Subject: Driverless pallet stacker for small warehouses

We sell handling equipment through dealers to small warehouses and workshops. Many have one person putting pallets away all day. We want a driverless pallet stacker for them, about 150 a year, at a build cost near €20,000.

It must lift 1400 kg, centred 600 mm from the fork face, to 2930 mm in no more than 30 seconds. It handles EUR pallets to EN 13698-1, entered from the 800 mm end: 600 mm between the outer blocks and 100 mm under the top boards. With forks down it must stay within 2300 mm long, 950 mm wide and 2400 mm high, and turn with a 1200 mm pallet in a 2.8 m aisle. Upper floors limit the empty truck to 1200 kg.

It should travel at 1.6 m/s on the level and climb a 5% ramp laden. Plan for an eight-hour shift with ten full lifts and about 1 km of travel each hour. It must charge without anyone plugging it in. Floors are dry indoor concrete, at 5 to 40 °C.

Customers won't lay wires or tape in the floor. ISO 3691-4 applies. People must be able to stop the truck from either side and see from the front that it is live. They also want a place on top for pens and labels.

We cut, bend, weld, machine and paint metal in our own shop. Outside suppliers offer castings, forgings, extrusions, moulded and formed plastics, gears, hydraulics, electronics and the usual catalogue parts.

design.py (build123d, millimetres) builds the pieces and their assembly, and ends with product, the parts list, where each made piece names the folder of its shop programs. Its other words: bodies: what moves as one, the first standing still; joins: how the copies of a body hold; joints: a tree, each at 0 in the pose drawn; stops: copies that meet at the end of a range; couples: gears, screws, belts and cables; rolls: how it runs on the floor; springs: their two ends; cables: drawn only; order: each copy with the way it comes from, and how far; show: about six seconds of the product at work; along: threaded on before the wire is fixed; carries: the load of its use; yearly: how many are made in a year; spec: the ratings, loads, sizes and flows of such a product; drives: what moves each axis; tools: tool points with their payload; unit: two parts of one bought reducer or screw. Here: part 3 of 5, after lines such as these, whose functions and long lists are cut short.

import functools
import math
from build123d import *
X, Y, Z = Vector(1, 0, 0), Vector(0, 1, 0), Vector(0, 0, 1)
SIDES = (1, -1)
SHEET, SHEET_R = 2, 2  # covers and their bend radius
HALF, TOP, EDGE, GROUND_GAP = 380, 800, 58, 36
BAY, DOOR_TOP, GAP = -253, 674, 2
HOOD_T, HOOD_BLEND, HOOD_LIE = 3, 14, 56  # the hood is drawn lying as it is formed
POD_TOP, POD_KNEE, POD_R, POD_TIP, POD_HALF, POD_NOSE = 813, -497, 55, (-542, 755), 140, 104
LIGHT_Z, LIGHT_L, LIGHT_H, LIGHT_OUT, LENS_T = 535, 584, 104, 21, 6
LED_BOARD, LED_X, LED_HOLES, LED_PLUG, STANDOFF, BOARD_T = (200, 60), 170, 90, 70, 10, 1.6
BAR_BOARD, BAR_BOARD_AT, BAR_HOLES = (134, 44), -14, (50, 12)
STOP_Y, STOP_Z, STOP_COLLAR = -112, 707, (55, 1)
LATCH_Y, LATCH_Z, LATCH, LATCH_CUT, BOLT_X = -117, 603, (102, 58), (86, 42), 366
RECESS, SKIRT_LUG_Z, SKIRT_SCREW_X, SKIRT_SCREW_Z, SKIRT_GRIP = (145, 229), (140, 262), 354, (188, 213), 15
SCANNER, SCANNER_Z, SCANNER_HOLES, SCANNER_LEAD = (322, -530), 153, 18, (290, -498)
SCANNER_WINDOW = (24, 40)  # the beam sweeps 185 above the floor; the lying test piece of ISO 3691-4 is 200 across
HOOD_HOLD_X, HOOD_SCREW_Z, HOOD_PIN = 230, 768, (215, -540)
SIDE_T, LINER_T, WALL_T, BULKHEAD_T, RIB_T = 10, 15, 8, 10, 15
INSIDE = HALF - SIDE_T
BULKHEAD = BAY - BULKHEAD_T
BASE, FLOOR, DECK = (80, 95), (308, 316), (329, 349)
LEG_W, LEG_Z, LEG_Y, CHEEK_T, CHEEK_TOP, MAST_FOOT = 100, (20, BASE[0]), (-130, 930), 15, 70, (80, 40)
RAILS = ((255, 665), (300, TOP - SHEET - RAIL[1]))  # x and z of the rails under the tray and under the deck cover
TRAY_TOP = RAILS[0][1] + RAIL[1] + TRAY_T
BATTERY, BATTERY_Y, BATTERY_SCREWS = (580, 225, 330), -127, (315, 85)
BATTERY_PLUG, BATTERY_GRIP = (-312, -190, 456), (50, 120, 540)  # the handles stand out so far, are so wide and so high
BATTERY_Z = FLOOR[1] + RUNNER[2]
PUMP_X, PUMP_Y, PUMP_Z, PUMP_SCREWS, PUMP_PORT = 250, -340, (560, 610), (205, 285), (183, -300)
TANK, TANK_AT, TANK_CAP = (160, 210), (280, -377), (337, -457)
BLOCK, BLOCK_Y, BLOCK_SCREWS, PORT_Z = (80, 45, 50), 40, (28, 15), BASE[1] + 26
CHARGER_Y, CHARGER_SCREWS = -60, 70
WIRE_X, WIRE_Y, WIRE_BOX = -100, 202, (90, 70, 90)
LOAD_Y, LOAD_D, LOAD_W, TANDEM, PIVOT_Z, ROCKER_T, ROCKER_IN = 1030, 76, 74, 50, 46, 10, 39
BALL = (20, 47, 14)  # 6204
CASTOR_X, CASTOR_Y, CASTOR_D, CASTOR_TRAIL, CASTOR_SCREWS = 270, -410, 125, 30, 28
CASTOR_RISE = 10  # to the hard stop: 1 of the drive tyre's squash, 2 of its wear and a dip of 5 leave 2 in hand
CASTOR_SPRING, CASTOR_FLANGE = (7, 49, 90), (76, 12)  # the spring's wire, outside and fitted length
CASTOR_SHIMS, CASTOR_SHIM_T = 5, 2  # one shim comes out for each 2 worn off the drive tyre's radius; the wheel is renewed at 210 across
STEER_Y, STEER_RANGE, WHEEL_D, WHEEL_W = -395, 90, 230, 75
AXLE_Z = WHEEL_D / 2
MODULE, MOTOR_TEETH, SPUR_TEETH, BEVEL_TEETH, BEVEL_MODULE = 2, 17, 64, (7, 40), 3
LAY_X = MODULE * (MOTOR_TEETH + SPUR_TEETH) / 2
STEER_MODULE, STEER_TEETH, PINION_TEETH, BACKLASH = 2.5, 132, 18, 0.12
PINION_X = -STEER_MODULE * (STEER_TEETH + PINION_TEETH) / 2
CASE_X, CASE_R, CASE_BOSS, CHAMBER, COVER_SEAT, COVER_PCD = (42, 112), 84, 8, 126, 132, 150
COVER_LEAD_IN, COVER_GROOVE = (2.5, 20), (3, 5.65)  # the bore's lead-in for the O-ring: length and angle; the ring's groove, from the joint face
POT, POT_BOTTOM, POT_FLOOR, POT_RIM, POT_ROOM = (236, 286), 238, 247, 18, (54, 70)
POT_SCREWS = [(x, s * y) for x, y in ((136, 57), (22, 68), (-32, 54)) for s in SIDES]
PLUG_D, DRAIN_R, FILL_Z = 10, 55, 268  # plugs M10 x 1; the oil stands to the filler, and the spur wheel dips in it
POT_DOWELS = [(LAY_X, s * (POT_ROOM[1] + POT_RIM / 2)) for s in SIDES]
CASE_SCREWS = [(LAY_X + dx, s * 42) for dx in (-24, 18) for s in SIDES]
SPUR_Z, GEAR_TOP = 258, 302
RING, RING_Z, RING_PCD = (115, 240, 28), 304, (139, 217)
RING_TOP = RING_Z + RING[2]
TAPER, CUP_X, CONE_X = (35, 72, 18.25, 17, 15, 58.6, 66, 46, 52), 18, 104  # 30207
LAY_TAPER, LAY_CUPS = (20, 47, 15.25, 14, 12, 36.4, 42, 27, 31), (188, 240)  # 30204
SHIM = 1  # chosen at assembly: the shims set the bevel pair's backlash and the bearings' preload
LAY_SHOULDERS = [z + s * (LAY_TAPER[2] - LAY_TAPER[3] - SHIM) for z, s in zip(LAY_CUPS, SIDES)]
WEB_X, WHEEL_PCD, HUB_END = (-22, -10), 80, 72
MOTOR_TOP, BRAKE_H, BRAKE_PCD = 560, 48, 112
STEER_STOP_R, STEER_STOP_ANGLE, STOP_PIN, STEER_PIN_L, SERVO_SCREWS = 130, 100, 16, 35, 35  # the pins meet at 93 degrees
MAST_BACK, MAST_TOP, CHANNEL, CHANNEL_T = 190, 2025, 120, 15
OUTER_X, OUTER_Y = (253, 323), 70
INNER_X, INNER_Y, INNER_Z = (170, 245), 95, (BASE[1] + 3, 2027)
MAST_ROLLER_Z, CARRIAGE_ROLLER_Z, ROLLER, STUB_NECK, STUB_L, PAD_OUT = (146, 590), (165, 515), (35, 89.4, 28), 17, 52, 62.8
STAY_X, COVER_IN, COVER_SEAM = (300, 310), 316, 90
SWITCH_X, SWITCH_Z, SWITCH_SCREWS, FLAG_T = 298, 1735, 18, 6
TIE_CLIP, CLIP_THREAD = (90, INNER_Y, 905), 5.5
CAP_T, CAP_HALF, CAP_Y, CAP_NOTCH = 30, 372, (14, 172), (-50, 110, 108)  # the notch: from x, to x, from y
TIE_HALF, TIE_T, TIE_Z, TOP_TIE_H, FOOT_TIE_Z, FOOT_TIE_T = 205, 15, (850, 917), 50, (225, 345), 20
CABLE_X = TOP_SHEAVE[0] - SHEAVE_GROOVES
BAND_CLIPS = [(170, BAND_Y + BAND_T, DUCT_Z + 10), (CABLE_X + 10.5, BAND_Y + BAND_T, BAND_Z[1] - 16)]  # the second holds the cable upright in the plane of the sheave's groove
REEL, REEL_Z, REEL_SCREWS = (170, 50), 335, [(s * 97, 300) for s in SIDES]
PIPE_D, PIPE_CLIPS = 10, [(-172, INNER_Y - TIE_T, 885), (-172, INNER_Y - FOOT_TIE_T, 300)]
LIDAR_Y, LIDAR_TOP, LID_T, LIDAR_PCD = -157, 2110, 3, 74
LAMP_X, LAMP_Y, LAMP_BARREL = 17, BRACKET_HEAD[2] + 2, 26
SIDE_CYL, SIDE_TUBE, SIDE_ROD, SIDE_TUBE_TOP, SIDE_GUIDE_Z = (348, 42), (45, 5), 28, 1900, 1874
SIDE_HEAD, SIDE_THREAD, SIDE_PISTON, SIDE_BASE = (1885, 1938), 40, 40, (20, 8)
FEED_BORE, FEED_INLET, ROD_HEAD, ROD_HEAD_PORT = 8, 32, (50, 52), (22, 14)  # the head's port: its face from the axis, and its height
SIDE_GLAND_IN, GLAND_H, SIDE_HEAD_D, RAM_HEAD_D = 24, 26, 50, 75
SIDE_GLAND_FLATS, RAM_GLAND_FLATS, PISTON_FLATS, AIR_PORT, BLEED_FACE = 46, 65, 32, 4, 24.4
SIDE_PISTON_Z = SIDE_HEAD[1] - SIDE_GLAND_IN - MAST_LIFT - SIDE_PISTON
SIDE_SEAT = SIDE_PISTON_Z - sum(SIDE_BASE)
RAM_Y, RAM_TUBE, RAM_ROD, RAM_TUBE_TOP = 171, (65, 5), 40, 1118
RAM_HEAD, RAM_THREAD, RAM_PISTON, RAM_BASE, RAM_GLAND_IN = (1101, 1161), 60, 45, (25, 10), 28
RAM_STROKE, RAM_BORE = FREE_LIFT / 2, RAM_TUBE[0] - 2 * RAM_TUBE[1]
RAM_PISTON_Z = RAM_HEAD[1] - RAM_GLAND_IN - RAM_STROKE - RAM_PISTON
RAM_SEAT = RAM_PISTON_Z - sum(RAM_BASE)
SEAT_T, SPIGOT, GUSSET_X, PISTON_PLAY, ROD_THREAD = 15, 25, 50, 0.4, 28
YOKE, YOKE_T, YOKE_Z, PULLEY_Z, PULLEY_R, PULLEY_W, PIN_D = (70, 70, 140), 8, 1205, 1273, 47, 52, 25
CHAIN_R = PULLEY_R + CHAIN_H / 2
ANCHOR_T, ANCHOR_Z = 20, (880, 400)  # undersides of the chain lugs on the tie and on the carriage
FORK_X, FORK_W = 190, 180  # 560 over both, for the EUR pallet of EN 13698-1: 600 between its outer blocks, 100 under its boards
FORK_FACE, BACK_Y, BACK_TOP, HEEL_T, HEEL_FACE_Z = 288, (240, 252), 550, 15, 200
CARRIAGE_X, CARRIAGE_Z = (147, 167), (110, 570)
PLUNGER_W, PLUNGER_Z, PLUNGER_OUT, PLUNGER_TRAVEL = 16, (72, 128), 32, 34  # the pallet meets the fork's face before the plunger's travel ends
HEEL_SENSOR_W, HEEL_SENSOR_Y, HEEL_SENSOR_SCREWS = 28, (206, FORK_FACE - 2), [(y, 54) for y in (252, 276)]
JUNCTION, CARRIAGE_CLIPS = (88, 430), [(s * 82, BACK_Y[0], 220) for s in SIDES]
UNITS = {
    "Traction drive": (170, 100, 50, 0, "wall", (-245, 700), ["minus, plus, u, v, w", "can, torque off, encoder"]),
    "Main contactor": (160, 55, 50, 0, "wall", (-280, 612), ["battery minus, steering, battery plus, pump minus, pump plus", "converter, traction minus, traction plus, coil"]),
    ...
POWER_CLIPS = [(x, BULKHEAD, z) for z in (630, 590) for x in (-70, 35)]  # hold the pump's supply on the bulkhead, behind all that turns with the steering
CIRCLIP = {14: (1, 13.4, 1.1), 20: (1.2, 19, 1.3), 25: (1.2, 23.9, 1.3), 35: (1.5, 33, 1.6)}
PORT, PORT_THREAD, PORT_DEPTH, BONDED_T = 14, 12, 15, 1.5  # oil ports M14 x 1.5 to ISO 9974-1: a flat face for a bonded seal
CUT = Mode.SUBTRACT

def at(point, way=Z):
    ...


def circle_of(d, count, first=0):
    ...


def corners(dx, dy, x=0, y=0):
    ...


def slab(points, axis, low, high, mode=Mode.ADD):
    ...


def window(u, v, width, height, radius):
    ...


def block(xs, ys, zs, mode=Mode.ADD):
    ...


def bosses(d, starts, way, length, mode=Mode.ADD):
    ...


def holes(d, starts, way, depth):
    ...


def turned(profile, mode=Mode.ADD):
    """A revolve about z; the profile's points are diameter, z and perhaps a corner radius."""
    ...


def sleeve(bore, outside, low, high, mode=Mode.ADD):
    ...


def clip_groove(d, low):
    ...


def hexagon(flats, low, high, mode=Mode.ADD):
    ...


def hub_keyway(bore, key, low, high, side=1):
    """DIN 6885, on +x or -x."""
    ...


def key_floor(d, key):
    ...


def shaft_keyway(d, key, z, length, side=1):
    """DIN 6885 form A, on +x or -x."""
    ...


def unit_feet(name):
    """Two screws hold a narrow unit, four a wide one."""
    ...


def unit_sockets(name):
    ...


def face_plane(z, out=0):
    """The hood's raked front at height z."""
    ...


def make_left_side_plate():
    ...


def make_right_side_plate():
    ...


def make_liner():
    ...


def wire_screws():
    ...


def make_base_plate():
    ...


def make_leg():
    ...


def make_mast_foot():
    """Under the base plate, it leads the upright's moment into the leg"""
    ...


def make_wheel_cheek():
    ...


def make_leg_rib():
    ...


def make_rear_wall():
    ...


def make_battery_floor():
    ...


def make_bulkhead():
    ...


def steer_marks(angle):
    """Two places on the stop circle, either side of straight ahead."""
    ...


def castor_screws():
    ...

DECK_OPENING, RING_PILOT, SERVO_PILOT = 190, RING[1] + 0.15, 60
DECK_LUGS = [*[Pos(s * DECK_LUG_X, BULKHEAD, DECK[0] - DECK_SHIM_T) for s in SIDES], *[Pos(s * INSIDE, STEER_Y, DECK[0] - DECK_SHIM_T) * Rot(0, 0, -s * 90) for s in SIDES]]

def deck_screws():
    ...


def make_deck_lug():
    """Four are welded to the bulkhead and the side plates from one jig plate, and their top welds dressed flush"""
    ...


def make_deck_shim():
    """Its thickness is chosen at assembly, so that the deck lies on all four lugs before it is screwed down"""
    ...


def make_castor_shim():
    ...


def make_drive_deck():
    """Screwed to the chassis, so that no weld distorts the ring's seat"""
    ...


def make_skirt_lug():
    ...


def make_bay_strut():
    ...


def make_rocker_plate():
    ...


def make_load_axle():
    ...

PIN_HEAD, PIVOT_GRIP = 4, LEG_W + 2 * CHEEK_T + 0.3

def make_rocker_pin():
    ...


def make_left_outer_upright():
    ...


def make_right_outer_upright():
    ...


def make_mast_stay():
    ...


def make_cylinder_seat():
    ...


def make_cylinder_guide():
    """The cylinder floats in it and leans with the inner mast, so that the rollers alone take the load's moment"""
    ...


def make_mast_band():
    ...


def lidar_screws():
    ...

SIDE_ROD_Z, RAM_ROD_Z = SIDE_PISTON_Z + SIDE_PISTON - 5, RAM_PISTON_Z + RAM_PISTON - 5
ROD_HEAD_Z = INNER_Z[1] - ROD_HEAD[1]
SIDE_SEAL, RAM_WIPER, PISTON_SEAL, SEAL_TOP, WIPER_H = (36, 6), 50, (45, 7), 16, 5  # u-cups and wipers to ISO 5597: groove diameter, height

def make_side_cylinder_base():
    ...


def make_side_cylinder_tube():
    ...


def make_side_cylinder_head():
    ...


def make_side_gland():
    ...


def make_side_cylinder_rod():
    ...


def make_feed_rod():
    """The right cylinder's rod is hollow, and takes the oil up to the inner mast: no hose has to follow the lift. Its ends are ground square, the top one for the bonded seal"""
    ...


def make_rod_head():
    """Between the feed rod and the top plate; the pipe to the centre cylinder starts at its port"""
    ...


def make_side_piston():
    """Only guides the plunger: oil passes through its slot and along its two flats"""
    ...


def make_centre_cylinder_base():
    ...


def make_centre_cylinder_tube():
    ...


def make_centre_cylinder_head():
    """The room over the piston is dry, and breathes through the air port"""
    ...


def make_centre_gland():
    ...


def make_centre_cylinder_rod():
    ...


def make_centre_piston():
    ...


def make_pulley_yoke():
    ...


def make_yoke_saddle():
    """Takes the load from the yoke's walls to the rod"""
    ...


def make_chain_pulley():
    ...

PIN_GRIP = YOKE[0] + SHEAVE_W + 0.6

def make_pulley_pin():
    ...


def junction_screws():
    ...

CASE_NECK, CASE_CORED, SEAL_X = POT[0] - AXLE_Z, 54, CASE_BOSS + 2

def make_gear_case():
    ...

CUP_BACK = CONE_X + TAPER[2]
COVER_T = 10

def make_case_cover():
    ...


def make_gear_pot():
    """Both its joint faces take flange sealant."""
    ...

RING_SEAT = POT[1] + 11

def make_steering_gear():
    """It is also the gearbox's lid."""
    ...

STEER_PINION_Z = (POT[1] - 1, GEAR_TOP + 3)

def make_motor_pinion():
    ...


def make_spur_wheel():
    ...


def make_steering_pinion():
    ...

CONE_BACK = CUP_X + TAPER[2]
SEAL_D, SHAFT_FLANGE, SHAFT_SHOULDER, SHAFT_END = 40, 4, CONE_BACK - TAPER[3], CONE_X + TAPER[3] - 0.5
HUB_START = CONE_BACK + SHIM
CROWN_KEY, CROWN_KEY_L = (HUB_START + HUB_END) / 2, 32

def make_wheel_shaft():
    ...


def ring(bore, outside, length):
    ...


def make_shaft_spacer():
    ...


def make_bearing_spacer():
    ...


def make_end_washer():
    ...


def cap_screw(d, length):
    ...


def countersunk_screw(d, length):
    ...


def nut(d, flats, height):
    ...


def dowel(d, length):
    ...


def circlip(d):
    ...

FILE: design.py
@functools.cache
def key(width, length):
    """DIN 6885 form A."""
    with BuildPart() as part:
        with BuildSketch():
            SlotOverall(length, width)
        extrude(amount=min(width, 8))
        chamfer(part.edges().filter_by(Plane.XY), 0.3)
    return part.part


def key_place(d, width, z):
    return Plane((key_floor(d, width), 0, z), Z, X).location


@functools.cache
def o_ring(bore, cord):
    with BuildPart() as part:
        Torus((bore + cord) / 2, cord / 2)
    return part.part


@functools.cache
def lip_seal(bore, outside, height):
    """Its lips open toward +z, and press on shaft and bore."""
    third, press = (outside - bore) / 3, 0.06 * (outside - bore)
    with BuildPart() as part:
        turned([(bore, 0), (outside, 0), (outside + press, height), (outside - third, height), (outside - third, height / 2), (bore + third, height / 2), (bore + third, height), (bore - press, height)])
    return part.part


@functools.cache
def bearing_inner(bore, outside, width, land):
    with BuildPart() as part:
        turned([(bore, 0), (land, 0), (land, 0.3 * width), (land - 3, width / 2), (land, 0.7 * width), (land, width), (bore, width)])
    return part.part


@functools.cache
def bearing_outer(bore, outside, width, land):
    """Drawn as one with its balls or rollers and its seals"""
    rim, inner = outside - (land - bore), land + 0.1
    with BuildPart() as part:
        turned([(outside, 0, 0.8), (outside, width, 0.8), (rim, width), (rim, width - 0.3), (inner, width - 0.3), (inner, 0.7 * width), (inner - 3, width / 2), (inner, 0.3 * width), (inner, 0.3), (rim, 0.3), (rim, 0)])
    return part.part


def taper_cup(size):
    _, outside, _, _, width, narrow, wide, *_ = size
    with BuildPart() as part:
        turned([(outside, 0, 1), (outside, width), (wide, width), (narrow, 0)])
    return part.part


def taper_cone(size):
    """Drawn as one with its rollers"""
    bore, _, back, width, cup, narrow, wide, small_rib, large_rib = size
    with BuildPart() as part:
        turned([(bore, back - width), (small_rib, back - width), (small_rib, 2), (narrow + (wide - narrow) * 2 / cup - 0.1, 2), (wide - 0.1, cup), (large_rib, cup + 1), (large_rib, back), (bore, back)])
    return part.part


@functools.cache
def plug(d, length):
    with BuildPart() as part:
        bosses(d, [(0, 0, 0)], -Z, length)
        hexagon(d / 2, -length / 2, 0, CUT)
    return part.part


@functools.cache
def p_clip(d):
    """The bundle runs along y, the screw stands on the z axis."""
    loop, (x, z) = d + 4, clip_axis(d)
    with BuildPart() as part:
        slab([(x, -4.5), (5, -4.5, 4), (5, 4.5, 4), (x, 4.5)], "z", 0, CLIP_LEG)
        bosses(loop, [(x, -4.5, z)], Y, 9)
        holes(d, [(x, -4.5, z)], Y, 9)
        holes(4.3, [(0, 0, 0)], Z, CLIP_LEG)
    return part.part


def clip_axis(d):
    return -d / 2 - 7.5, d / 2 + 2.2


def make_oil_fitting():
    """The port's face is z = 0. Adaptor, swivel nut and the hose's ferrule are drawn as one"""
    with BuildPart() as part:
        turned([(6, BONDED_T - PORT_THREAD), (PORT, BONDED_T - PORT_THREAD), (PORT, BONDED_T), (17, BONDED_T), (17, FITTING_L), (6, FITTING_L)])
        hexagon(22, BONDED_T, 9)
        holes(6, [(0, 0, 0)], Z, 9)
    return part.part


FITTING_L, CLIP_LEG = 24, 1.8
ANCHOR_L, ANCHOR_PIN, ANCHOR_NUT, LOCK_NUT = 85, 78, 14.8, 8  # the split pin's hole lies so far under the head


def make_chain_anchor():
    with BuildPart() as part:
        bosses(16, [(0, 0, 0)], -Z, ANCHOR_L)
        slab([(-8, 0), (8, 0), (8, 30, 7), (-8, 30, 7)], "x", -16, 16)
        holes(4, [(-8, 0, -ANCHOR_PIN)], X, 16)
    return part.part


SPLIT_PIN_OPENED_D = 3.6  # diameter over both legs
SPLIT_PIN_OPENED_L = 25  # length from the eye's foot to the end of the short leg
SPLIT_PIN_OPENED_C = 7.1  # width of the eye
SPLIT_PIN_OPENED_B = 8  # height of the eye
SPLIT_PIN_OPENED_A = 4  # the long leg beyond the short one
SPLIT_PIN_OPENED_PIN = 16  # diameter of the pin or bolt that it goes through
SPLIT_PIN_OPENED_OPEN = 60  # angle by which each leg is bent


def make_split_pin_opened_pin():
    gap = 0.01 * SPLIT_PIN_OPENED_D  # half the play between the legs
    r = (SPLIT_PIN_OPENED_C - SPLIT_PIN_OPENED_D) / 2 + gap  # inside of the eye
    h = SPLIT_PIN_OPENED_B - SPLIT_PIN_OPENED_C / 2  # its centre
    r_foot = (h * h + gap * gap - r * r) / (2 * (r - gap))
    x, z = (r_foot + gap) * r / (r_foot + r), r_foot * h / (r_foot + r)
    with BuildPart() as pin:
        for side, length in ((1, SPLIT_PIN_OPENED_L + SPLIT_PIN_OPENED_A), (-1, SPLIT_PIN_OPENED_L)):
            with BuildSketch() as section:  # half-round wire, the flat inside
                Circle(SPLIT_PIN_OPENED_D / 2)
                with Locations((side * (gap - SPLIT_PIN_OPENED_D), 0)):
                    Rectangle(2 * SPLIT_PIN_OPENED_D, 2 * SPLIT_PIN_OPENED_D, mode=Mode.SUBTRACT)
            bend, turn = SPLIT_PIN_OPENED_D, math.radians(SPLIT_PIN_OPENED_OPEN)
            x_bent, z_bent = side * (gap + bend - bend * math.cos(turn)), -SPLIT_PIN_OPENED_PIN - bend * math.sin(turn)
            tail = length - SPLIT_PIN_OPENED_PIN - bend * turn
            with BuildLine(Plane.XZ) as leg:
                Line((side * gap, 0), (side * gap, -SPLIT_PIN_OPENED_PIN))
                TangentArc((side * gap, -SPLIT_PIN_OPENED_PIN), (x_bent, z_bent), tangent=(0, -1))
                Line((x_bent, z_bent), (x_bent + side * tail * math.sin(turn), z_bent - tail * math.cos(turn)))
            sweep(section.sketch, path=leg.line)
        with BuildLine(Plane.XZ) as eye_line:
            foot = TangentArc((-gap, 0), (-x, z), tangent=(0, 1))
            eye = TangentArc((-x, z), (x, z), tangent=foot % 1)
            TangentArc((x, z), (gap, 0), tangent=eye % 1)
        sweep(section.sketch, path=eye_line.line)
    return pin.part


def make_shoulder_screw():
    with BuildPart() as part:
        turned([(0, -18), (12, -18), (12, 0), (15.98, 0), (15.98, 60), (24, 60), (24, 71, 1), (0, 71)])
        hexagon(8, 65, 71, CUT)
    return part.part


def make_pillar():
    """Hexagon spacer M3, with a stud."""
    with BuildPart() as part:
        hexagon(5.5, 0, STANDOFF)
        bosses(3, [(0, 0, 0)], -Z, 6)
        holes(3, [(0, 0, STANDOFF)], -Z, 7)
    return part.part


def make_bonded_pillar():
    with BuildPart() as part:
        turned([(0, 0), (18, 0), (18, 2), (7, 2), (7, STANDOFF), (3, STANDOFF), (3, 3), (0, 3)])
    return part.part


# ---------------------------------------------------------------- bought units of the drive and the wheels

def make_drive_wheel():
    half = WHEEL_W / 2
    with BuildPart() as part:
        turned([(45, WEB_X[0]), (170, WEB_X[0]), (176, -half), (WHEEL_D, -half, 8), (WHEEL_D, half, 8), (176, half), (170, WEB_X[1]), (45, WEB_X[1])])
        holes(11, [(x, y, WEB_X[0]) for x, y in circle_of(WHEEL_PCD, 5)], Z, WEB_X[1] - WEB_X[0])
    return part.part


BEVEL_R, BEVEL_FACE = [BEVEL_MODULE * count / 2 for count in BEVEL_TEETH], 0.7


def make_crown_wheel():
    """The lapped bevel pair is drawn to its pitch cones"""
    small, large = BEVEL_R
    with BuildPart() as part:
        turned([(TAPER[0], HUB_START), (50, HUB_START), (50, 56), (2 * large, 56), (2 * large, LAY_X - small), (2 * large * BEVEL_FACE, LAY_X - small * BEVEL_FACE), (76, 66), (50, 66), (50, HUB_END), (TAPER[0], HUB_END)])
        for s in SIDES:
            hub_keyway(TAPER[0], 10, HUB_START, HUB_END, s)
    return part.part


SPUR_KEY, NUT_Z = SPUR_Z + 2, SPUR_Z + 18


def make_bevel_pinion():
    small, large = BEVEL_R
    toe, heel = AXLE_Z + large * BEVEL_FACE, AXLE_Z + large
    with BuildPart() as part:
        turned([(0, toe), (2 * small * BEVEL_FACE - 0.3, toe), (2 * small - 0.3, heel), (2 * small - 0.3, heel + 3), (27, heel + 6), (27, LAY_SHOULDERS[0]), (LAY_TAPER[0], LAY_SHOULDERS[0]), (LAY_TAPER[0], NUT_Z - 1), (16, NUT_Z - 1), (16, NUT_Z + 9), (0, NUT_Z + 9)])
        shaft_keyway(LAY_TAPER[0], 6, SPUR_KEY, 25)
    return part.part


def slewing_ring(inner):
    bore, outside, width = RING
    race = (bore + outside) / 2 + (-0.2 if inner else 0.2)
    edge = bore if inner else outside
    with BuildPart() as part:
        turned([(edge, 0), (race, 0), (race, width / 2 - 6), (race + 12, width / 2), (race, width / 2 + 6), (race, width), (edge, width)])
        holes(10 if inner else 8, [(x, y, 0) for x, y in circle_of(RING_PCD[not inner], 12, 0 if inner else 15)], Z, width)
    return part.part


MOTOR_FLANGE, ROTOR_Z, MOTOR_GLANDS = RING_TOP + 12, (375, 515), [(x, -76, 562) for x in (-17, 0, 17)]
BRAKE_TOP, BRAKE_KEY = MOTOR_TOP + BRAKE_H, MOTOR_TOP + 11
ENCODER_TOP = BRAKE_TOP + 32


def make_motor_stator():
    with BuildPart() as part:
        turned([(20.1, POT[1] + 2), (78, POT[1] + 2), (79.9, POT[1] + 3), (79.9, RING_TOP - 10), (RING[0] - 0.05, RING_TOP - 10), (RING[0] - 0.05, RING_TOP), (165, RING_TOP), (165, MOTOR_FLANGE), (112, MOTOR_FLANGE),
                (112, MOTOR_TOP - 16), (128, MOTOR_TOP - 16), (128, MOTOR_TOP), (20.1, MOTOR_TOP), (20.1, ROTOR_Z[1] + 0.5), (72, ROTOR_Z[1] + 0.5), (72, ROTOR_Z[0] - 0.5), (20.1, ROTOR_Z[0] - 0.5)])
        for k in range(12):  # cooling ribs
            sleeve(110, 120, ROTOR_Z[0] + 12 * k, ROTOR_Z[0] + 12 * k + 5)
        sleeve(76.9, 82, POT[1] + 8.7, POT[1] + 11.3, CUT)
        block((-26, 26), (-89, -50), (490, MOTOR_GLANDS[0][2] - 12))
        bosses(16, MOTOR_GLANDS, -Z, 12)
        holes(11, [(x, y, RING_TOP) for x, y in circle_of(RING_PCD[0], 6)], Z, 12)
        holes(6, [(x, y, MOTOR_TOP) for x, y in circle_of(BRAKE_PCD, 3, 90)], -Z, 15)
    return part.part


def make_motor_rotor():
    with BuildPart() as part:
        turned([(0, SPUR_Z - 3), (14, SPUR_Z - 3), (14, SPUR_Z + 20), (20, SPUR_Z + 20), (20, ROTOR_Z[0]), (71, ROTOR_Z[0]), (71, ROTOR_Z[1]), (20, ROTOR_Z[1]), (20, BRAKE_TOP - 4), (10, BRAKE_TOP - 4), (10, BRAKE_TOP + 20), (0, BRAKE_TOP + 20)])
        clip_groove(14, SPUR_Z - CIRCLIP[14][2])
        shaft_keyway(14, 5, SPUR_Z + 10, 16)
        shaft_keyway(20, 6, BRAKE_KEY, 18)
    return part.part


def make_brake_body():
    with BuildPart() as part:
        turned([(100, 0), (128, 0), (128, BRAKE_H, 2), (36, BRAKE_H), (36, 9.3), (100, 9.3)])
        holes(6.6, [(x, y, 0) for x, y in circle_of(BRAKE_PCD, 3, 90)], Z, BRAKE_H)
        holes(4, [(s * 33, 0, BRAKE_H) for s in SIDES], -Z, 12)
    return part.part


def make_brake_disc():
    with BuildPart() as part:
        turned([(20, 0.1), (97, 0.1), (97, 9.1), (34, 9.1), (34, 21), (20, 21)])
        hub_keyway(20, 6, 0, 21)
    return part.part


def make_encoder():
    with BuildPart() as part:
        turned([(10.1, 0), (76, 0), (76, 3), (54, 3), (54, ENCODER_TOP - BRAKE_TOP - 6, 3), (14, ENCODER_TOP - BRAKE_TOP - 6), (14, ENCODER_TOP - BRAKE_TOP), (0, ENCODER_TOP - BRAKE_TOP), (0, 22), (10.1, 22)])
        holes(4.5, [(s * 33, 0, 0) for s in SIDES], Z, 3)
    return part.part


SERVO_FLANGE, SERVO_TOP, SERVO_PLUG = DECK[1] + 10, 570, (-40, 0, 520)


def make_servo_case():
    with BuildPart() as part:
        turned([(25.1, DECK[0] - 7), (SERVO_PILOT - 0.05, DECK[0] - 7), (SERVO_PILOT - 0.05, DECK[1]), (80, DECK[1]), (80, 440, 3), (0, 440), (0, 400), (50, 400), (50, 370), (25.1, 370)])
        slab(window(0, 0, 88, 88, 8), "z", DECK[1], SERVO_FLANGE)
        holes(25.1, [(0, 0, DECK[1])], Z, 10)
        slab(window(0, 0, 60, 60, 6), "z", 440, 545)
        bosses(54, [(0, 0, SERVO_TOP)], -Z, 25)
        bosses(16, [SERVO_PLUG], X, 12)
        holes(6.6, [(x, y, DECK[1]) for x, y in corners(SERVO_SCREWS, SERVO_SCREWS)], Z, 10)
    return part.part


def make_servo_output():
    low, high = STEER_PINION_Z
    with BuildPart() as part:
        turned([(0, low - 4), (20, low - 4), (20, high), (25, high), (25, 370.2), (49, 370.2), (49, 399.8), (0, 399.8)])
        clip_groove(20, low - CIRCLIP[20][2])
        shaft_keyway(20, 6, (low + high) / 2, 18)
    return part.part


CASTOR_CROWN, CASTOR_TOP = 150, DECK[0] - CASTOR_SHIMS * CASTOR_SHIM_T
CASTOR_ROOF = CASTOR_TOP - CASTOR_FLANGE[1]
CASTOR_SEAT = CASTOR_ROOF - CASTOR_SPRING[2]


def make_castor_column():
    """Its foot is the plunger's hard stop: the spring leaves the drive wheel its load, and the stop bears the truck when it leans."""
    foot, lip = CASTOR_CROWN + 8 + CASTOR_RISE, CASTOR_SEAT - 12
    with BuildPart() as part:
        turned([(46.1, foot), (62, foot), (62, CASTOR_ROOF), (52, CASTOR_ROOF), (52, lip), (46.1, lip)])
        slab(window(0, 0, CASTOR_FLANGE[0], CASTOR_FLANGE[0], 8), "z", CASTOR_ROOF, CASTOR_TOP)
        holes(9, [(x, y, CASTOR_TOP) for x, y in corners(CASTOR_SCREWS, CASTOR_SCREWS)], -Z, CASTOR_FLANGE[1])
    return part.part


def make_castor_plunger():
    with BuildPart() as part:
        turned([(24.1, CASTOR_CROWN), (62, CASTOR_CROWN), (62, CASTOR_CROWN + 8), (46, CASTOR_CROWN + 8), (46, CASTOR_SEAT - 12), (51.9, CASTOR_SEAT - 12), (51.9, CASTOR_SEAT), (0, CASTOR_SEAT),
                (0, 205.2), (36, 205.2), (36, 194.8), (24.1, 194.8)])
    return part.part


def make_castor_spring():
    wire, outside, length = CASTOR_SPRING
    return ring(outside - 2 * wire, outside, length)

def make_castor_fork():
    axle = CASTOR_D / 2
    with BuildPart() as part:
        turned([(0, 134), (72, 134), (72, CASTOR_CROWN - 0.1), (24, CASTOR_CROWN - 0.1), (24, 195), (35, 195), (35, 205), (0, 205)])
        for s in SIDES:
            slab([(20, 136), (-20, 136), (-CASTOR_TRAIL - 20, axle - 16, 13), (-CASTOR_TRAIL + 14, axle - 16, 13)], "x", s * 25.5 - 3, s * 25.5 + 3)
        bosses(15, [(-32, -CASTOR_TRAIL, axle)], X, 64)
    return part.part


def make_castor_wheel():
    half = [(15.1, 22), (40, 22), (44, 12), (90, 12), (94, 22), (CASTOR_D, 22, 6)]
    with BuildPart() as part:
        turned(half + [(d, -z, *r) for d, z, *r in reversed(half)])
    return part.part


def make_load_roller():
    half = [(40, LOAD_W / 2 - BALL[2]), (BALL[1] - 0.015, LOAD_W / 2 - BALL[2]), (BALL[1] - 0.015, LOAD_W / 2), (LOAD_D, LOAD_W / 2, 4)]
    with BuildPart() as part:
        turned(half + [(d, -z, *r) for d, z, *r in reversed(half)])
    return part.part


# ---------------------------------------------------------------- bought electrics and hydraulics

def make_unit(name):
    length, width, height, fins = UNITS[name][:4]
    with BuildPart() as part:
        slab(window(0, 0, length, width, 4), "z", 0, 4)
        slab(window(0, 0, length - 28, width - 4, 3), "z", 4, height)
        bosses(12, unit_sockets(name).values(), Z, 8)
        for k in range(fins):
            y = (14 + 13 * (k // 2)) * SIDES[k % 2]
            block((18 - length / 2, length / 2 - 18), (y - 2, y + 2), (height, height + 10))
        holes(5.5, unit_feet(name), Z, 4)
    return part.part


def make_battery():
    length, width, height = BATTERY
    (x, y, z), (out, span, grip_z) = BATTERY_PLUG, BATTERY_GRIP
    with BuildPart() as part:
        slab(window(0, BATTERY_Y, length + 2 * out, span + 24, 20), "z", grip_z - 8, grip_z + 8)
        slab(window(0, BATTERY_Y, length + 2 * out - 24, span, 8), "z", grip_z - 8, grip_z + 8, CUT)
        slab(window(0, BATTERY_Y, length, width, 8), "z", BATTERY_Z, BATTERY_Z + height)
        slab(window(0, BATTERY_Y, 2 * BATTERY_SCREWS[0] + 26, width - 20, 8), "z", BATTERY_Z, BATTERY_Z + 4)
        block((x - 42, -length / 2), (y - 6, BATTERY_Y + 16), (z - 20, z + 20))
        holes(9, [(x, y, BATTERY_Z) for x, y in corners(*BATTERY_SCREWS, 0, BATTERY_Y)], Z, 4)
    return part.part


PUMP_FRONT, VALVE_X, TANK_NECK = PUMP_Y - 68, (200, 250, 295), 100
PUMP_STUDS = [(PUMP_X + s * 18, PUMP_Y - 78, PUMP_Z[1] + 90) for s in SIDES]


def make_power_unit():
    """Motor, gear pump, and manifold with relief, check, holding and lowering valves"""
    mid = sum(PUMP_Z) / 2
    with BuildPart() as part:
        block((PUMP_PORT[0] - 18, PUMP_X + 68), (PUMP_FRONT, BULKHEAD), PUMP_Z)
        bosses(36, [(x, PUMP_FRONT, mid) for x in VALVE_X[:2]], -Y, 55)
        bosses(22, [(VALVE_X[2], PUMP_FRONT, mid)], -Y, 30)
        bosses(126, [(PUMP_X, PUMP_Y, PUMP_Z[1])], Z, 140)
        bosses(60, [(PUMP_X, PUMP_Y, PUMP_Z[1])], Z, 150)
        bosses(18, PUMP_STUDS, Y, 30)
        bosses(TANK_NECK, [(PUMP_X + 12, PUMP_Y, PUMP_Z[0])], -Z, 20)
        holes(10, [(x, BULKHEAD, mid) for x in PUMP_SCREWS], -Y, 20)
        holes(PORT, [(*PUMP_PORT, PUMP_Z[0])], Z, 14)
    return part.part


def make_oil_tank():
    """The cylinders draw 3.4 l from it; its filler cap breathes"""
    with BuildPart() as part:
        slab(window(*TANK_AT, *TANK, 20), "z", DECK[1] + 14, PUMP_Z[0])
        bosses(36, [(*TANK_CAP, PUMP_Z[0])], Z, 25)
        slab(window(*TANK_AT, TANK[0] - 6, TANK[1] - 6, 17), "z", DECK[1] + 17, PUMP_Z[0] - 20, CUT)
        holes(TANK_NECK, [(PUMP_X + 12, PUMP_Y, PUMP_Z[0])], -Z, 20)
    return part.part


PRESSURE_SENSOR_L = 50


def make_pressure_sensor():
    with BuildPart() as part:
        turned([(0, BONDED_T - PORT_THREAD), (PORT, BONDED_T - PORT_THREAD), (PORT, BONDED_T), (20, BONDED_T), (20, PRESSURE_SENSOR_L - 12, 2), (12, PRESSURE_SENSOR_L - 12), (12, PRESSURE_SENSOR_L), (0, PRESSURE_SENSOR_L)])
        hexagon(22, BONDED_T, 12)
    return part.part


REEL_BACK = INNER_Y - FOOT_TIE_T
REEL_MOUTH, REEL_PLUG = (CABLE_X, REEL_BACK - 25, REEL_Z + 70), (30, REEL_BACK - 12, REEL_Z + REEL[0] / 2 + 5)


def make_cable_reel():
    """Its spring keeps the mast's cable taut over the top sheave"""
    with BuildPart() as part:
        bosses(REEL[0], [(0, REEL_BACK, REEL_Z)], -Y, REEL[1])
        x, z = REEL_SCREWS[0]
        slab(window(0, z, 2 * x + 20, 30, 6), "y", REEL_BACK - 4, REEL_BACK)
        bosses(16, [REEL_MOUTH, REEL_PLUG], -Z, 60)
        holes(6.6, [(x, REEL_BACK, z) for x, z in REEL_SCREWS], -Y, 4)
    return part.part


def make_charging_shoe():
    with BuildPart() as part:
        slab(window(0, 0, 2 * CHARGER_SCREWS + 22, 70, 6), "z", -6, 0)
        block((-58, 58), (-32, 32), (-30, -6))
        for s in SIDES:
            block((s * 14, s * 54), (-26, 26), (-36, -30))
        block((-5, 5), (-15, 15), (-36, -30))  # the pilot is shorter: it makes last and breaks first
        holes(6.6, [(s * CHARGER_SCREWS, 0, 0) for s in SIDES], -Z, 6)
    return part.part


def make_wire_encoder():
    width, depth, height = WIRE_BOX
    y = wire_screws()[0][1]
    with BuildPart() as part:
        slab(window(WIRE_X, y, width + 32, 40, 5), "z", BASE[1], BASE[1] + 4)
        slab(window(y + 20, BASE[1] + height / 2, depth + 10, height, 14), "x", WIRE_X - width / 2 + 4, WIRE_X + width / 2 - 4)
        bosses(14, [(WIRE_X, WIRE_Y, BASE[1] + height - 5)], Z, 17)
        holes(6.6, [(x, y, BASE[1]) for x, y in wire_screws()], Z, 4)
    return part.part


def make_junction_box():
    with BuildPart() as part:
        slab(window(JUNCTION[0], JUNCTION[1], 30, 100, 4), "y", BACK_Y[0] - 4, BACK_Y[0])
        slab(window(JUNCTION[0], JUNCTION[1], 80, 66, 6), "y", BACK_Y[0] - 30, BACK_Y[0])
        holes(5.5, [(x, BACK_Y[0], z) for x, z in junction_screws()], -Y, 4)
    return part.part


def make_scanner():
    """The cone is its window."""
    low, high = SCANNER_WINDOW
    with BuildPart() as part:
        slab(window(0, 0, 50, 50, 6), "z", 0, low)
        turned([(0, low), (42, low), (46, high), (46, 70, 2), (0, 70)])
        holes(4, [(s * SCANNER_HOLES, 0) for s in SIDES], Z, 9)
    return part.part


LIDAR_H = 16  # a lidar with a flat base: the lamp and its lead lie under it


def make_lidar_body():
    with BuildPart() as part:
        turned([(0, -LIDAR_H), (84, -LIDAR_H, 2), (84, 0), (0, 0)])
        holes(3, [(x, y - LIDAR_Y, 0) for x, y in lidar_screws()], -Z, 10)
    return part.part


def make_lidar_head():
    with BuildPart() as part:
        turned([(0, 0), (62, 0), (62, LID_T), (53, LID_T), (53, 40), (62, 42), (62, 48, 2), (0, 48)])
    return part.part


@functools.cache
def grommet(hole, wall):
    """For a round hole or a window, in a wall that lies on z = 0"""
    with BuildPart() as part:
        for grow, low, high, mode in ((3, -1, 0, Mode.ADD), (0, 0, wall, Mode.ADD), (3, wall, wall + 1, Mode.ADD), (-6, -1, wall + 1, CUT)):
            if isinstance(hole, tuple):
                slab(window(0, 0, hole[0] + grow, hole[1] + grow, hole[2] + grow / 2), "z", low, high, mode)
            else:
                bosses(hole + grow, [(0, 0, low)], Z, high - low, mode)
    return part.part


def make_lamp():
    with BuildPart() as part:
        turned([(0, -LAMP_BARREL), (16, -LAMP_BARREL), (16, 0), (20, 0), (20, 2), (12, 4), (0, 4)])
    return part.part


def make_antenna():
    with BuildPart() as part:
        turned([(0, -16), (10, -16), (10, 0), (26, 0), (26, 10), (17, 14), (17, 238, 3), (0, 238)])
    return part.part


SWITCH = (30, 26, 70)


def make_mast_switch():
    with BuildPart() as part:
        slab(window(0, 0, SWITCH[0], SWITCH[2], 12), "y", -SWITCH[1], 0)
        bosses(12, [(0, 0, 0)], Y, CHANNEL_T + 1)  # its nose looks through the flange, beside the roller's track
        holes(5.5, [(0, 0, s * SWITCH_SCREWS) for s in SIDES], -Y, SWITCH[1])
    return part.part


PLUNGER_BACK = HEEL_SENSOR_Y[1] - 30


def plunger(play, back, mode=Mode.ADD):
    middle, height = sum(PLUNGER_Z) / 2, PLUNGER_Z[1] - PLUNGER_Z[0]
    slab(window(0, middle, PLUNGER_W + play, height + play, 3), "y", back, FORK_FACE + PLUNGER_OUT, mode)
    slab(window(0, middle, PLUNGER_W + 4 + play, height + play, 1), "y", back, HEEL_SENSOR_Y[1] - 4, mode)


def make_heel_sensor():
    """It lies behind the fork's face"""
    with BuildPart() as part:
        low, high = HEEL_SENSOR_SCREWS[0][1] - 10, PLUNGER_Z[1] + 5
        slab(window(sum(HEEL_SENSOR_Y) / 2, (low + high) / 2, HEEL_SENSOR_Y[1] - HEEL_SENSOR_Y[0], high - low, 2), "x", -HEEL_SENSOR_W / 2, HEEL_SENSOR_W / 2)
        plunger(0.4, PLUNGER_BACK - PLUNGER_TRAVEL, CUT)
        holes(5.5, [(-HEEL_SENSOR_W / 2, y, z) for y, z in HEEL_SENSOR_SCREWS], X, HEEL_SENSOR_W)
    return part.part


def make_heel_plunger():
    """The pallet pushes it in against the unit's spring, and comes to rest on the steel heel."""
    with BuildPart() as part:
        plunger(0, PLUNGER_BACK)
        holes(6, [(-PLUNGER_W / 2, FORK_FACE + PLUNGER_OUT / 2, sum(PLUNGER_Z) / 2)], X, PLUNGER_W)
    return part.part


@functools.cache
def barrel_sensor(length):
    with BuildPart() as part:
        turned([(0, 0), (12, 0), (12, length - 8), (8, length - 8), (8, length), (0, length)])
    return part.part


CONTROL_DEPTH = 42


@functools.cache
def control(*top):
    """A 22 mm control unit; top: diameter and height of each step above the panel."""
    steps = [(d, z) for k, (d, high) in enumerate(top) for z in (top[k - 1][1] if k else 0, high)]
    with BuildPart() as part:
        turned([(0, -CONTROL_DEPTH), (19, -CONTROL_DEPTH), (19, -16), (22, -16), (22, 0), *steps, (0, top[-1][1])])
    return part.part


def make_stop_head():
    with BuildPart() as part:
        turned([(0, 18), (26, 18), (28, 26), (40, 28), (40, 38), (32, 43), (0, 44)])
    return part.part


def make_latch():
    """Flush paddle latch."""
    with BuildPart() as part:
        slab(window(0, 0, *LATCH, 7), "z", 0, 6)
        chamfer(part.faces().sort_by(Axis.Z)[-1].edges(), 2)
        slab(window(0, 0, LATCH_CUT[0] - 0.6, LATCH_CUT[1] - 0.6, 4), "z", -12, 0)
        slab(window(0, 0, 72, 32, 4), "z", -9, 6, CUT)
        block((-33, 33), (-5, 16), (2, 5))
    return part.part


def make_latch_bolt():
    with BuildPart() as part:
        slab(window(0, 0, *LATCH, 7), "z", -18, -SHEET)
        slab(window(0, 0, *LATCH_CUT, 4), "z", -12, -SHEET, CUT)
        for half, top in ((9, DOOR_TOP + 10), (15, DOOR_TOP + GAP)):
            block((-half, half), (LATCH[1] / 2, top - LATCH_Z), (BOLT_X - HALF - 3, BOLT_X - HALF + 3))
    return part.part


# ---------------------------------------------------------------- places

STEER = Pos(0, STEER_Y, 0)
AXLE = Plane((0, STEER_Y, AXLE_Z), Y, X).location
LAYSHAFT = Pos(LAY_X, STEER_Y, 0) * Rot(0, 0, 180 / SPUR_TEETH)
SERVO = Pos(PINION_X, STEER_Y, 0)
PINION = SERVO * Rot(0, 0, 180 / PINION_TEETH)
FLIP = Rot(180, 0, 0)
STEER_SENSOR_Z = POT[1] + STEER_PIN_L + 2
CASTORS = [Pos(s * CASTOR_X, CASTOR_Y, 0) for s in SIDES]
CASTOR_AXLES = [(s * CASTOR_X, CASTOR_Y - CASTOR_TRAIL, CASTOR_D / 2) for s in SIDES]
LOAD_AXLES = [(s * FORK_X, LOAD_Y + t * TANDEM, LOAD_D / 2) for s in SIDES for t in SIDES]
PIVOTS = [at((s * (FORK_X + LEG_W / 2 + CHEEK_T), LOAD_Y, PIVOT_Z), -s * X) for s in SIDES]
STUBS = [((s * x, y + CHANNEL / 2, z), s * X) for x, y, zs in ((INNER_X[1], OUTER_Y, MAST_ROLLER_Z), (CARRIAGE_X[1], INNER_Y, CARRIAGE_ROLLER_Z)) for s in SIDES for z in zs]
SIDE_CYLS = [Pos(s * SIDE_CYL[0], SIDE_CYL[1], 0) for s in SIDES]
BLEEDS = [place * at((0, -BLEED_FACE, SIDE_TUBE_TOP + AIR_PORT), -Y) for place in SIDE_CYLS]
RAM = Pos(0, RAM_Y, 0)
PULLEY_PIN = at((-YOKE[0] / 2, RAM_Y, PULLEY_Z), X)
ANCHORS = [(0, RAM_Y + s * CHAIN_R, z) for s, z in zip((-1, 1), ANCHOR_Z)]
ANCHOR_OUT = 44  # the anchors' heads stand this far above the underside of their lugs
LATCHES = [Plane((s * HALF, LATCH_Y, LATCH_Z), s * Y, s * X).location for s in SIDES]
STOPS = [at((s * HALF, STOP_Y, STOP_Z), s * X) for s in SIDES]
PANEL_TOP = POD_TOP + SHEET
LENS = face_plane(LIGHT_Z, LIGHT_OUT + 0.2).location
LED_PLANE = face_plane(LIGHT_Z, LIGHT_OUT - HOOD_T - STANDOFF - BOARD_T).location
LED_BOARDS, BAR_PLACE = [LED_PLANE * Pos(s * LED_X, 0) for s in SIDES], LED_PLANE * Pos(0, BAR_BOARD_AT)
LED_PILLARS = [place * Pos(s * x, y) for place, (x, y) in zip([*LED_BOARDS, BAR_PLACE], ((LED_HOLES, 0), (LED_HOLES, 0), BAR_HOLES)) for s in SIDES]
IO_TOP = TRAY_TOP + STANDOFF + BOARD_T
FOOT_PORT = -SEAT_T - 6
OIL_PORTS = [((BLOCK[0] / 2, BLOCK_Y, PORT_Z), X), ((-BLOCK[0] / 2, BLOCK_Y, PORT_Z), -X), ((0, BLOCK_Y - BLOCK[1] / 2, PORT_Z), -Y), ((*PUMP_PORT, PUMP_Z[0]), -Z)]
PIPE_PORT = ((ROD_HEAD_PORT[0] - SIDE_CYL[0], SIDE_CYL[1], ROD_HEAD_Z + ROD_HEAD_PORT[1]), X)  # the right cylinder's second outlet: it has a hose-burst valve too
SENSOR_PORT, FEED_PORT = ((0, BLOCK_Y, BASE[1] + BLOCK[2]), Z), ((-SIDE_CYL[0], SIDE_CYL[1], ROD_HEAD_Z - BONDED_T), Z)
CYLINDER_PORTS = [((s * SIDE_CYL[0], SIDE_CYL[1], SIDE_SEAT + FOOT_PORT), -Z) for s in SIDES] + [((0, RAM_Y, RAM_SEAT + FOOT_PORT), -Z)]
P_CLIPS = {6: [Plane(point, way, Y).location for point, way in zip([*BAND_CLIPS, TIE_CLIP], (Z, X, X))], PIPE_D: [Plane(point, X, -Y).location for point in PIPE_CLIPS],
           8: [Plane(point, s * X, -Y).location for s, point in zip(SIDES, CARRIAGE_CLIPS)], 9: [Plane(point, way, -Y).location for point, way in zip(POWER_CLIPS, (Z, Z, -Z, -Z))]}  # by what they hold
B6204, GUIDE_ROLLER = (*BALL, 28.6), (*ROLLER, 50)


def each(piece, places):
    return [place * piece for place in places]


def pair(piece, x, y=0, z=0):
    return [Pos(s * x, y, z) * piece for s in SIDES]


def fitted(piece, points, way=Z, frame=Location()):
    return [frame * at(point, way) * piece for point in points]


def level(points, z):
    return [(x, y, z) for x, y in points]


if __name__ == "__main__":
    load_bearings = [at(p, s * X) * Pos(0, 0, LOAD_W / 2 - BALL[2]) for p in LOAD_AXLES for s in SIDES]
    lay_tapers = [LAYSHAFT * Pos(0, 0, LAY_CUPS[0]), LAYSHAFT * Pos(0, 0, LAY_CUPS[1]) * FLIP]
    tapers = [AXLE * Pos(0, 0, CUP_X), AXLE * Pos(0, 0, CUP_BACK) * FLIP]
    stubs = [at(*stub) for stub in STUBS]
    side_glands = [place * Pos(0, 0, SIDE_HEAD[1]) for place in SIDE_CYLS]
    ram_gland = RAM * Pos(0, 0, RAM_HEAD[1])
    seat_clip = -SEAT_T - 0.3 - CIRCLIP[SPIGOT][0]
    assembly = Compound(children=[
        Location() * make_base_plate(),  # Base plate-1
        *pair(make_leg(), FORK_X),  # Leg
        *pair(make_mast_foot(), FORK_X + (LEG_W + MAST_FOOT[0]) / 2),  # Mast foot
        *each(make_wheel_cheek(), [Pos(s * FORK_X + t * (LEG_W + CHEEK_T) / 2, 0, 0) for s in SIDES for t in SIDES]),  # Wheel cheek
        Location() * make_rear_wall(),  # Rear wall-1
        *pair(make_leg_rib(), FORK_X),  # Leg rib
        *pair(make_liner(), INSIDE - LINER_T / 2),  # Liner
        Location() * make_battery_floor(),  # Battery floor-1
        Location() * make_bulkhead(),  # Bulkhead-1
        Location() * make_left_side_plate(),  # Left side plate-1
        Location() * make_right_side_plate(),  # Right side plate-1
        *each(make_deck_lug(), DECK_LUGS),  # Deck lug
        *each(make_deck_shim(), DECK_LUGS),  # Deck shim
        Location() * make_drive_deck(),  # Drive deck-1
        *fitted(cap_screw(10, 40), level(deck_screws(), DECK[1])),  # Deck lug screw, thread lock
        *pair(make_skirt_lug(), SKIRT_SCREW_X),  # Skirt lug
        *each(make_bay_strut(), [Pos(s * x, 0, z) for x, z in RAILS for s in SIDES]),  # Bay strut
        Location() * make_left_outer_upright(),  # Left outer upright-1
        Location() * make_right_outer_upright(),  # Right outer upright-1
        *pair(make_mast_stay(), sum(STAY_X) / 2),  # Mast stay
        *each(make_cylinder_seat(), [Pos(s * SIDE_CYL[0], SIDE_CYL[1], SIDE_SEAT - SEAT_T / 2) * Rot(0, 90 - 90 * s, 0) for s in SIDES]),  # Cylinder seat
        *each(make_cylinder_guide(), [Pos(s * SIDE_CYL[0], SIDE_CYL[1], SIDE_GUIDE_Z) * Rot(0, 90 - 90 * s, 0) for s in SIDES]),  # Cylinder guide
        Location() * make_mast_band(),  # Mast band-1
        *pair(dowel(8, 30), *HOOD_PIN, DECK[0]),  # Hood pin
        *fitted(dowel(STOP_PIN, 40), level(steer_marks(STEER_STOP_ANGLE), DECK[1] - 40)),  # Steering stop

        *each(make_rocker_plate(), [Pos(s * FORK_X + t * (ROCKER_IN + ROCKER_T / 2), LOAD_Y, PIVOT_Z) for s in SIDES for t in SIDES]),  # Rocker plate
        *fitted(make_load_axle(), LOAD_AXLES, X),  # Load axle
        *fitted(make_load_roller(), LOAD_AXLES, X),  # Load wheel
        *each(bearing_outer(*B6204), load_bearings),  # Load bearing outer ring
        *each(bearing_inner(*B6204), load_bearings),  # Load bearing inner ring
        *each(ring(20.1, 28, 2), [place * Pos(0, 0, BALL[2]) for place in load_bearings]),  # Load shim
        *each(make_rocker_pin(), PIVOTS),  # Rocker pin
        *each(circlip(20), [place * Pos(0, 0, PIVOT_GRIP) for place in PIVOTS]),  # Rocker circlip
        *each(make_castor_shim(), [place * Pos(0, 0, DECK[0] - (k + 1) * CASTOR_SHIM_T) for k in range(CASTOR_SHIMS) for place in CASTORS]),  # Castor shim
        *each(make_castor_column(), CASTORS),  # Castor column
        *each(make_castor_spring(), [place * Pos(0, 0, CASTOR_SEAT) for place in CASTORS]),  # Castor spring
        *each(make_castor_plunger(), CASTORS),  # Castor plunger
        *each(make_castor_fork(), CASTORS),  # Castor fork
        *fitted(make_castor_wheel(), CASTOR_AXLES, X),  # Castor wheel
        *fitted(cap_screw(8, 35), level(castor_screws(), CASTOR_ROOF), -Z),  # Castor screw, thread lock

        AXLE * make_gear_case(),  # Gear case-1
        AXLE * make_case_cover(),  # Case cover-1
        AXLE * Pos(0, 0, CASE_X[1] - sum(COVER_GROOVE) / 2) * o_ring(COVER_SEAT - 3, 2),  # Cover O-ring-1
        *fitted(cap_screw(6, 20), level(circle_of(COVER_PCD, 6), CASE_X[1] + COVER_T), Z, AXLE),  # Cover screw, thread lock
        AXLE * Pos(0, 0, SEAL_X) * lip_seal(SEAL_D, 62, 7),  # Wheel shaft seal-1
        *each(taper_cup(TAPER), tapers),  # Taper bearing cup
        *each(taper_cone(TAPER), tapers),  # Taper bearing cone
        AXLE * make_wheel_shaft(),  # Wheel shaft-1
        *each(key(10, CROWN_KEY_L), [AXLE * Rot(0, 0, turn) * key_place(TAPER[0], 10, CROWN_KEY) for turn in (0, 180)]),  # Crown key
        *each(ring(TAPER[0] + 0.1, 45, SHIM), [AXLE * Pos(0, 0, z) for z in (CONE_BACK, CONE_X - SHIM)]),  # Wheel shaft shim
        AXLE * make_crown_wheel(),  # Crown wheel-1
        AXLE * Pos(0, 0, HUB_END) * make_shaft_spacer(),  # Shaft spacer-1
        AXLE * Pos(0, 0, CONE_X + TAPER[3]) * make_end_washer(),  # End washer-1
        AXLE * Pos(0, 0, CONE_X + TAPER[3] + 5) * cap_screw(10, 25),  # Shaft screw, thread lock-1
        AXLE * make_drive_wheel(),  # Drive wheel-1
        *fitted(cap_screw(10, 25), level(circle_of(WHEEL_PCD, 5), WEB_X[0]), -Z, AXLE),  # Wheel screw, thread lock
        LAYSHAFT * make_bevel_pinion(),  # Bevel pinion-1
        *each(taper_cup(LAY_TAPER), lay_tapers),  # Pinion bearing cup
        *each(taper_cone(LAY_TAPER), lay_tapers),  # Pinion bearing cone
        lay_tapers[0] * Pos(0, 0, LAY_TAPER[2]) * make_bearing_spacer(),  # Bearing spacer-1
        *each(ring(LAY_TAPER[0] + 0.1, 28, SHIM), [LAYSHAFT * Pos(0, 0, z) for z in (LAY_SHOULDERS[0], LAY_CUPS[1] - LAY_TAPER[2] - SHIM, LAY_SHOULDERS[1] - SHIM)]),  # Pinion shim
        LAYSHAFT * key_place(LAY_TAPER[0], 6, SPUR_KEY) * key(6, 25),  # Spur key-1
        LAYSHAFT * make_spur_wheel(),  # Spur wheel-1
        LAYSHAFT * Pos(0, 0, NUT_Z) * nut(16, 24, 8),  # Pinion nut-1
        STEER * make_gear_pot(),  # Gear pot-1
        *each(plug(PLUG_D, 8), [AXLE * Pos(0, -DRAIN_R, CASE_X[1] + COVER_T), STEER * at((LAY_X + POT_ROOM[1] + POT_RIM - 1, 0, FILL_Z), X)]),  # Oil plug
        *fitted(cap_screw(8, 25), level(CASE_SCREWS, POT_FLOOR), Z, STEER),  # Case screw, thread lock
        *fitted(cap_screw(8, 60), level(POT_SCREWS, POT_BOTTOM), -Z, STEER),  # Pot screw, thread lock
        *fitted(dowel(8, 24), level(POT_DOWELS, POT[1] - 12), Z, STEER),  # Pot dowel
        STEER * make_steering_gear(),  # Steering gear-1
        STEER * Pos(0, -STEER_STOP_R, POT[1]) * dowel(STOP_PIN, STEER_PIN_L),  # Steering pin-1
        STEER * Pos(0, 0, RING_Z) * slewing_ring(True),  # Slewing bearing inner ring-1
        STEER * Pos(0, 0, RING_Z) * slewing_ring(False),  # Slewing bearing outer ring-1
        *fitted(cap_screw(10, 25), level(circle_of(RING_PCD[0], 6, 30), RING_SEAT), -Z, STEER),  # Gear screw, thread lock
        *fitted(cap_screw(8, 35), level(circle_of(RING_PCD[1], 12, 15), DECK[1]), Z, STEER),  # Ring screw, thread lock
        STEER * make_motor_stator(),  # Traction motor stator-1
        STEER * make_motor_rotor(),  # Traction motor rotor-1
        STEER * Pos(0, 0, POT[1] + 10) * o_ring(77, 2),  # Motor O-ring-1
        *fitted(cap_screw(10, 25), level(circle_of(RING_PCD[0], 6), MOTOR_FLANGE), Z, STEER),  # Motor screw, thread lock
        STEER * key_place(14, 5, SPUR_Z + 10) * key(5, 16),  # Motor key-1
        STEER * make_motor_pinion(),  # Motor pinion-1
        STEER * Pos(0, 0, SPUR_Z - CIRCLIP[14][0]) * circlip(14),  # Motor circlip-1
        STEER * key_place(20, 6, BRAKE_KEY) * key(6, 18),  # Brake key-1
        STEER * Pos(0, 0, MOTOR_TOP) * make_brake_disc(),  # Brake disc-1
        STEER * Pos(0, 0, MOTOR_TOP) * make_brake_body(),  # Brake body-1
        *fitted(cap_screw(6, 60), level(circle_of(BRAKE_PCD, 3, 90), BRAKE_TOP), Z, STEER),  # Brake screw, thread lock
        STEER * Pos(0, 0, BRAKE_TOP) * make_encoder(),  # Traction encoder-1
        *pair(cap_screw(4, 12), 33, STEER_Y, BRAKE_TOP + 3),  # Encoder screw, thread lock
        SERVO * make_servo_case(),  # Steering servo-1
        PINION * make_servo_output(),  # Steering servo output-1
        PINION * key_place(20, 6, sum(STEER_PINION_Z) / 2) * key(6, 18),  # Steering key-1
        PINION * make_steering_pinion(),  # Steering pinion-1
        PINION * Pos(0, 0, STEER_PINION_Z[0] - CIRCLIP[20][0]) * circlip(20),  # Steering circlip-1
        *fitted(cap_screw(6, 25), level(corners(SERVO_SCREWS, SERVO_SCREWS), SERVO_FLANGE), Z, SERVO),  # Servo screw, thread lock
        *fitted(barrel_sensor(50), level(steer_marks(STEER_RANGE), STEER_SENSOR_Z)),  # Steering limit switch

        *each(make_side_cylinder_base(), [place * Pos(0, 0, SIDE_SEAT) for place in SIDE_CYLS]),  # Side cylinder base
        *each(make_side_cylinder_tube(), [place * Pos(0, 0, SIDE_SEAT + SIDE_BASE[0]) for place in SIDE_CYLS]),  # Side cylinder tube
        *each(make_side_cylinder_head(), [place * Pos(0, 0, SIDE_HEAD[0]) for place in SIDE_CYLS]),  # Side cylinder head
        *each(make_side_gland(), side_glands),  # Side gland
        *each(o_ring(SIDE_THREAD - 1, 2), [place * Pos(0, 0, -4.3) for place in side_glands]),  # Side gland O-ring
        *each(lip_seal(SIDE_ROD, *SIDE_SEAL), [place * Pos(0, 0, SEAL_TOP) * FLIP for place in side_glands]),  # Side rod seal
        *each(lip_seal(SIDE_ROD, SIDE_SEAL[0], WIPER_H), [place * Pos(0, 0, GLAND_H - WIPER_H) for place in side_glands]),  # Side wiper
        *each(ring(5.2, 9, 1), BLEEDS),  # Bleed ring
        *each(cap_screw(5, 6), [place * Pos(0, 0, 1) for place in BLEEDS]),  # Bleed screw
        SIDE_CYLS[0] * Pos(0, 0, SIDE_ROD_Z) * make_side_cylinder_rod(),  # Side cylinder rod-1
        SIDE_CYLS[1] * Pos(0, 0, SIDE_ROD_Z) * make_feed_rod(),  # Feed rod-1
        SIDE_CYLS[1] * Pos(0, 0, ROD_HEAD_Z) * make_rod_head(),  # Rod head-1
        *each(make_side_piston(), [place * Pos(0, 0, SIDE_PISTON_Z) for place in SIDE_CYLS]),  # Side piston
        RAM * Pos(0, 0, RAM_SEAT) * make_centre_cylinder_base(),  # Centre cylinder base-1
        RAM * Pos(0, 0, RAM_SEAT + RAM_BASE[0]) * make_centre_cylinder_tube(),  # Centre cylinder tube-1
        RAM * Pos(0, 0, RAM_HEAD[0]) * make_centre_cylinder_head(),  # Centre cylinder head-1
        ram_gland * make_centre_gland(),  # Centre gland-1
        ram_gland * Pos(0, 0, GLAND_H - WIPER_H) * lip_seal(RAM_ROD, RAM_WIPER, WIPER_H),  # Centre wiper-1
        at((0.5 - RAM_HEAD_D / 2, RAM_Y, RAM_TUBE_TOP + AIR_PORT), -X) * plug(5, 6),  # Breather-1
        RAM * Pos(0, 0, RAM_ROD_Z) * make_centre_cylinder_rod(),  # Centre cylinder rod-1
        RAM * Pos(0, 0, RAM_PISTON_Z) * make_centre_piston(),  # Centre piston-1
        RAM * Pos(0, 0, RAM_PISTON_Z + SEAL_TOP) * FLIP * lip_seal(PISTON_SEAL[0], RAM_BORE, PISTON_SEAL[1]),  # Piston seal-1
        RAM * Pos(0, 0, RAM_PISTON_Z + 14) * FLIP * ring(12.7, 18, BONDED_T),  # Piston screw seal-1

        *each(cap_screw(12, 45), [place * Pos(0, 0, z + 14) * FLIP for place, z in zip([*SIDE_CYLS, RAM], (SIDE_PISTON_Z, SIDE_PISTON_Z, RAM_PISTON_Z - BONDED_T))]),  # Piston screw, thread lock
        *each(circlip(SPIGOT), [place * Pos(0, 0, z + seat_clip) for place, z in zip([*SIDE_CYLS, RAM], (SIDE_SEAT, SIDE_SEAT, RAM_SEAT))]),  # Cylinder circlip
        *each(make_oil_fitting(), [at(*port) for port in [*CYLINDER_PORTS, PIPE_PORT]]),  # Hose-burst valve
        *pair(countersunk_screw(12, 45), *SIDE_CYL, INNER_Z[1] + CAP_T),  # Rod screw, thread lock
        RAM * Pos(0, 0, YOKE_Z) * make_pulley_yoke(),  # Pulley yoke-1
        RAM * Pos(0, 0, YOKE_Z) * make_yoke_saddle(),  # Yoke saddle-1
        RAM * Pos(0, 0, YOKE_Z + YOKE_T) * cap_screw(12, 35),  # Yoke screw, thread lock-1
        PULLEY_PIN * make_pulley_pin(),  # Pulley pin-1
        PULLEY_PIN * Pos(0, 0, PIN_GRIP) * circlip(PIN_D),  # Pulley circlip-1
        at((0, RAM_Y, PULLEY_Z), X) * make_chain_pulley(),  # Chain pulley-1
        *each(ring(PIN_D, 28, 25), [at((s, RAM_Y, PULLEY_Z), s * X) for s in SIDES]),  # Pulley bush
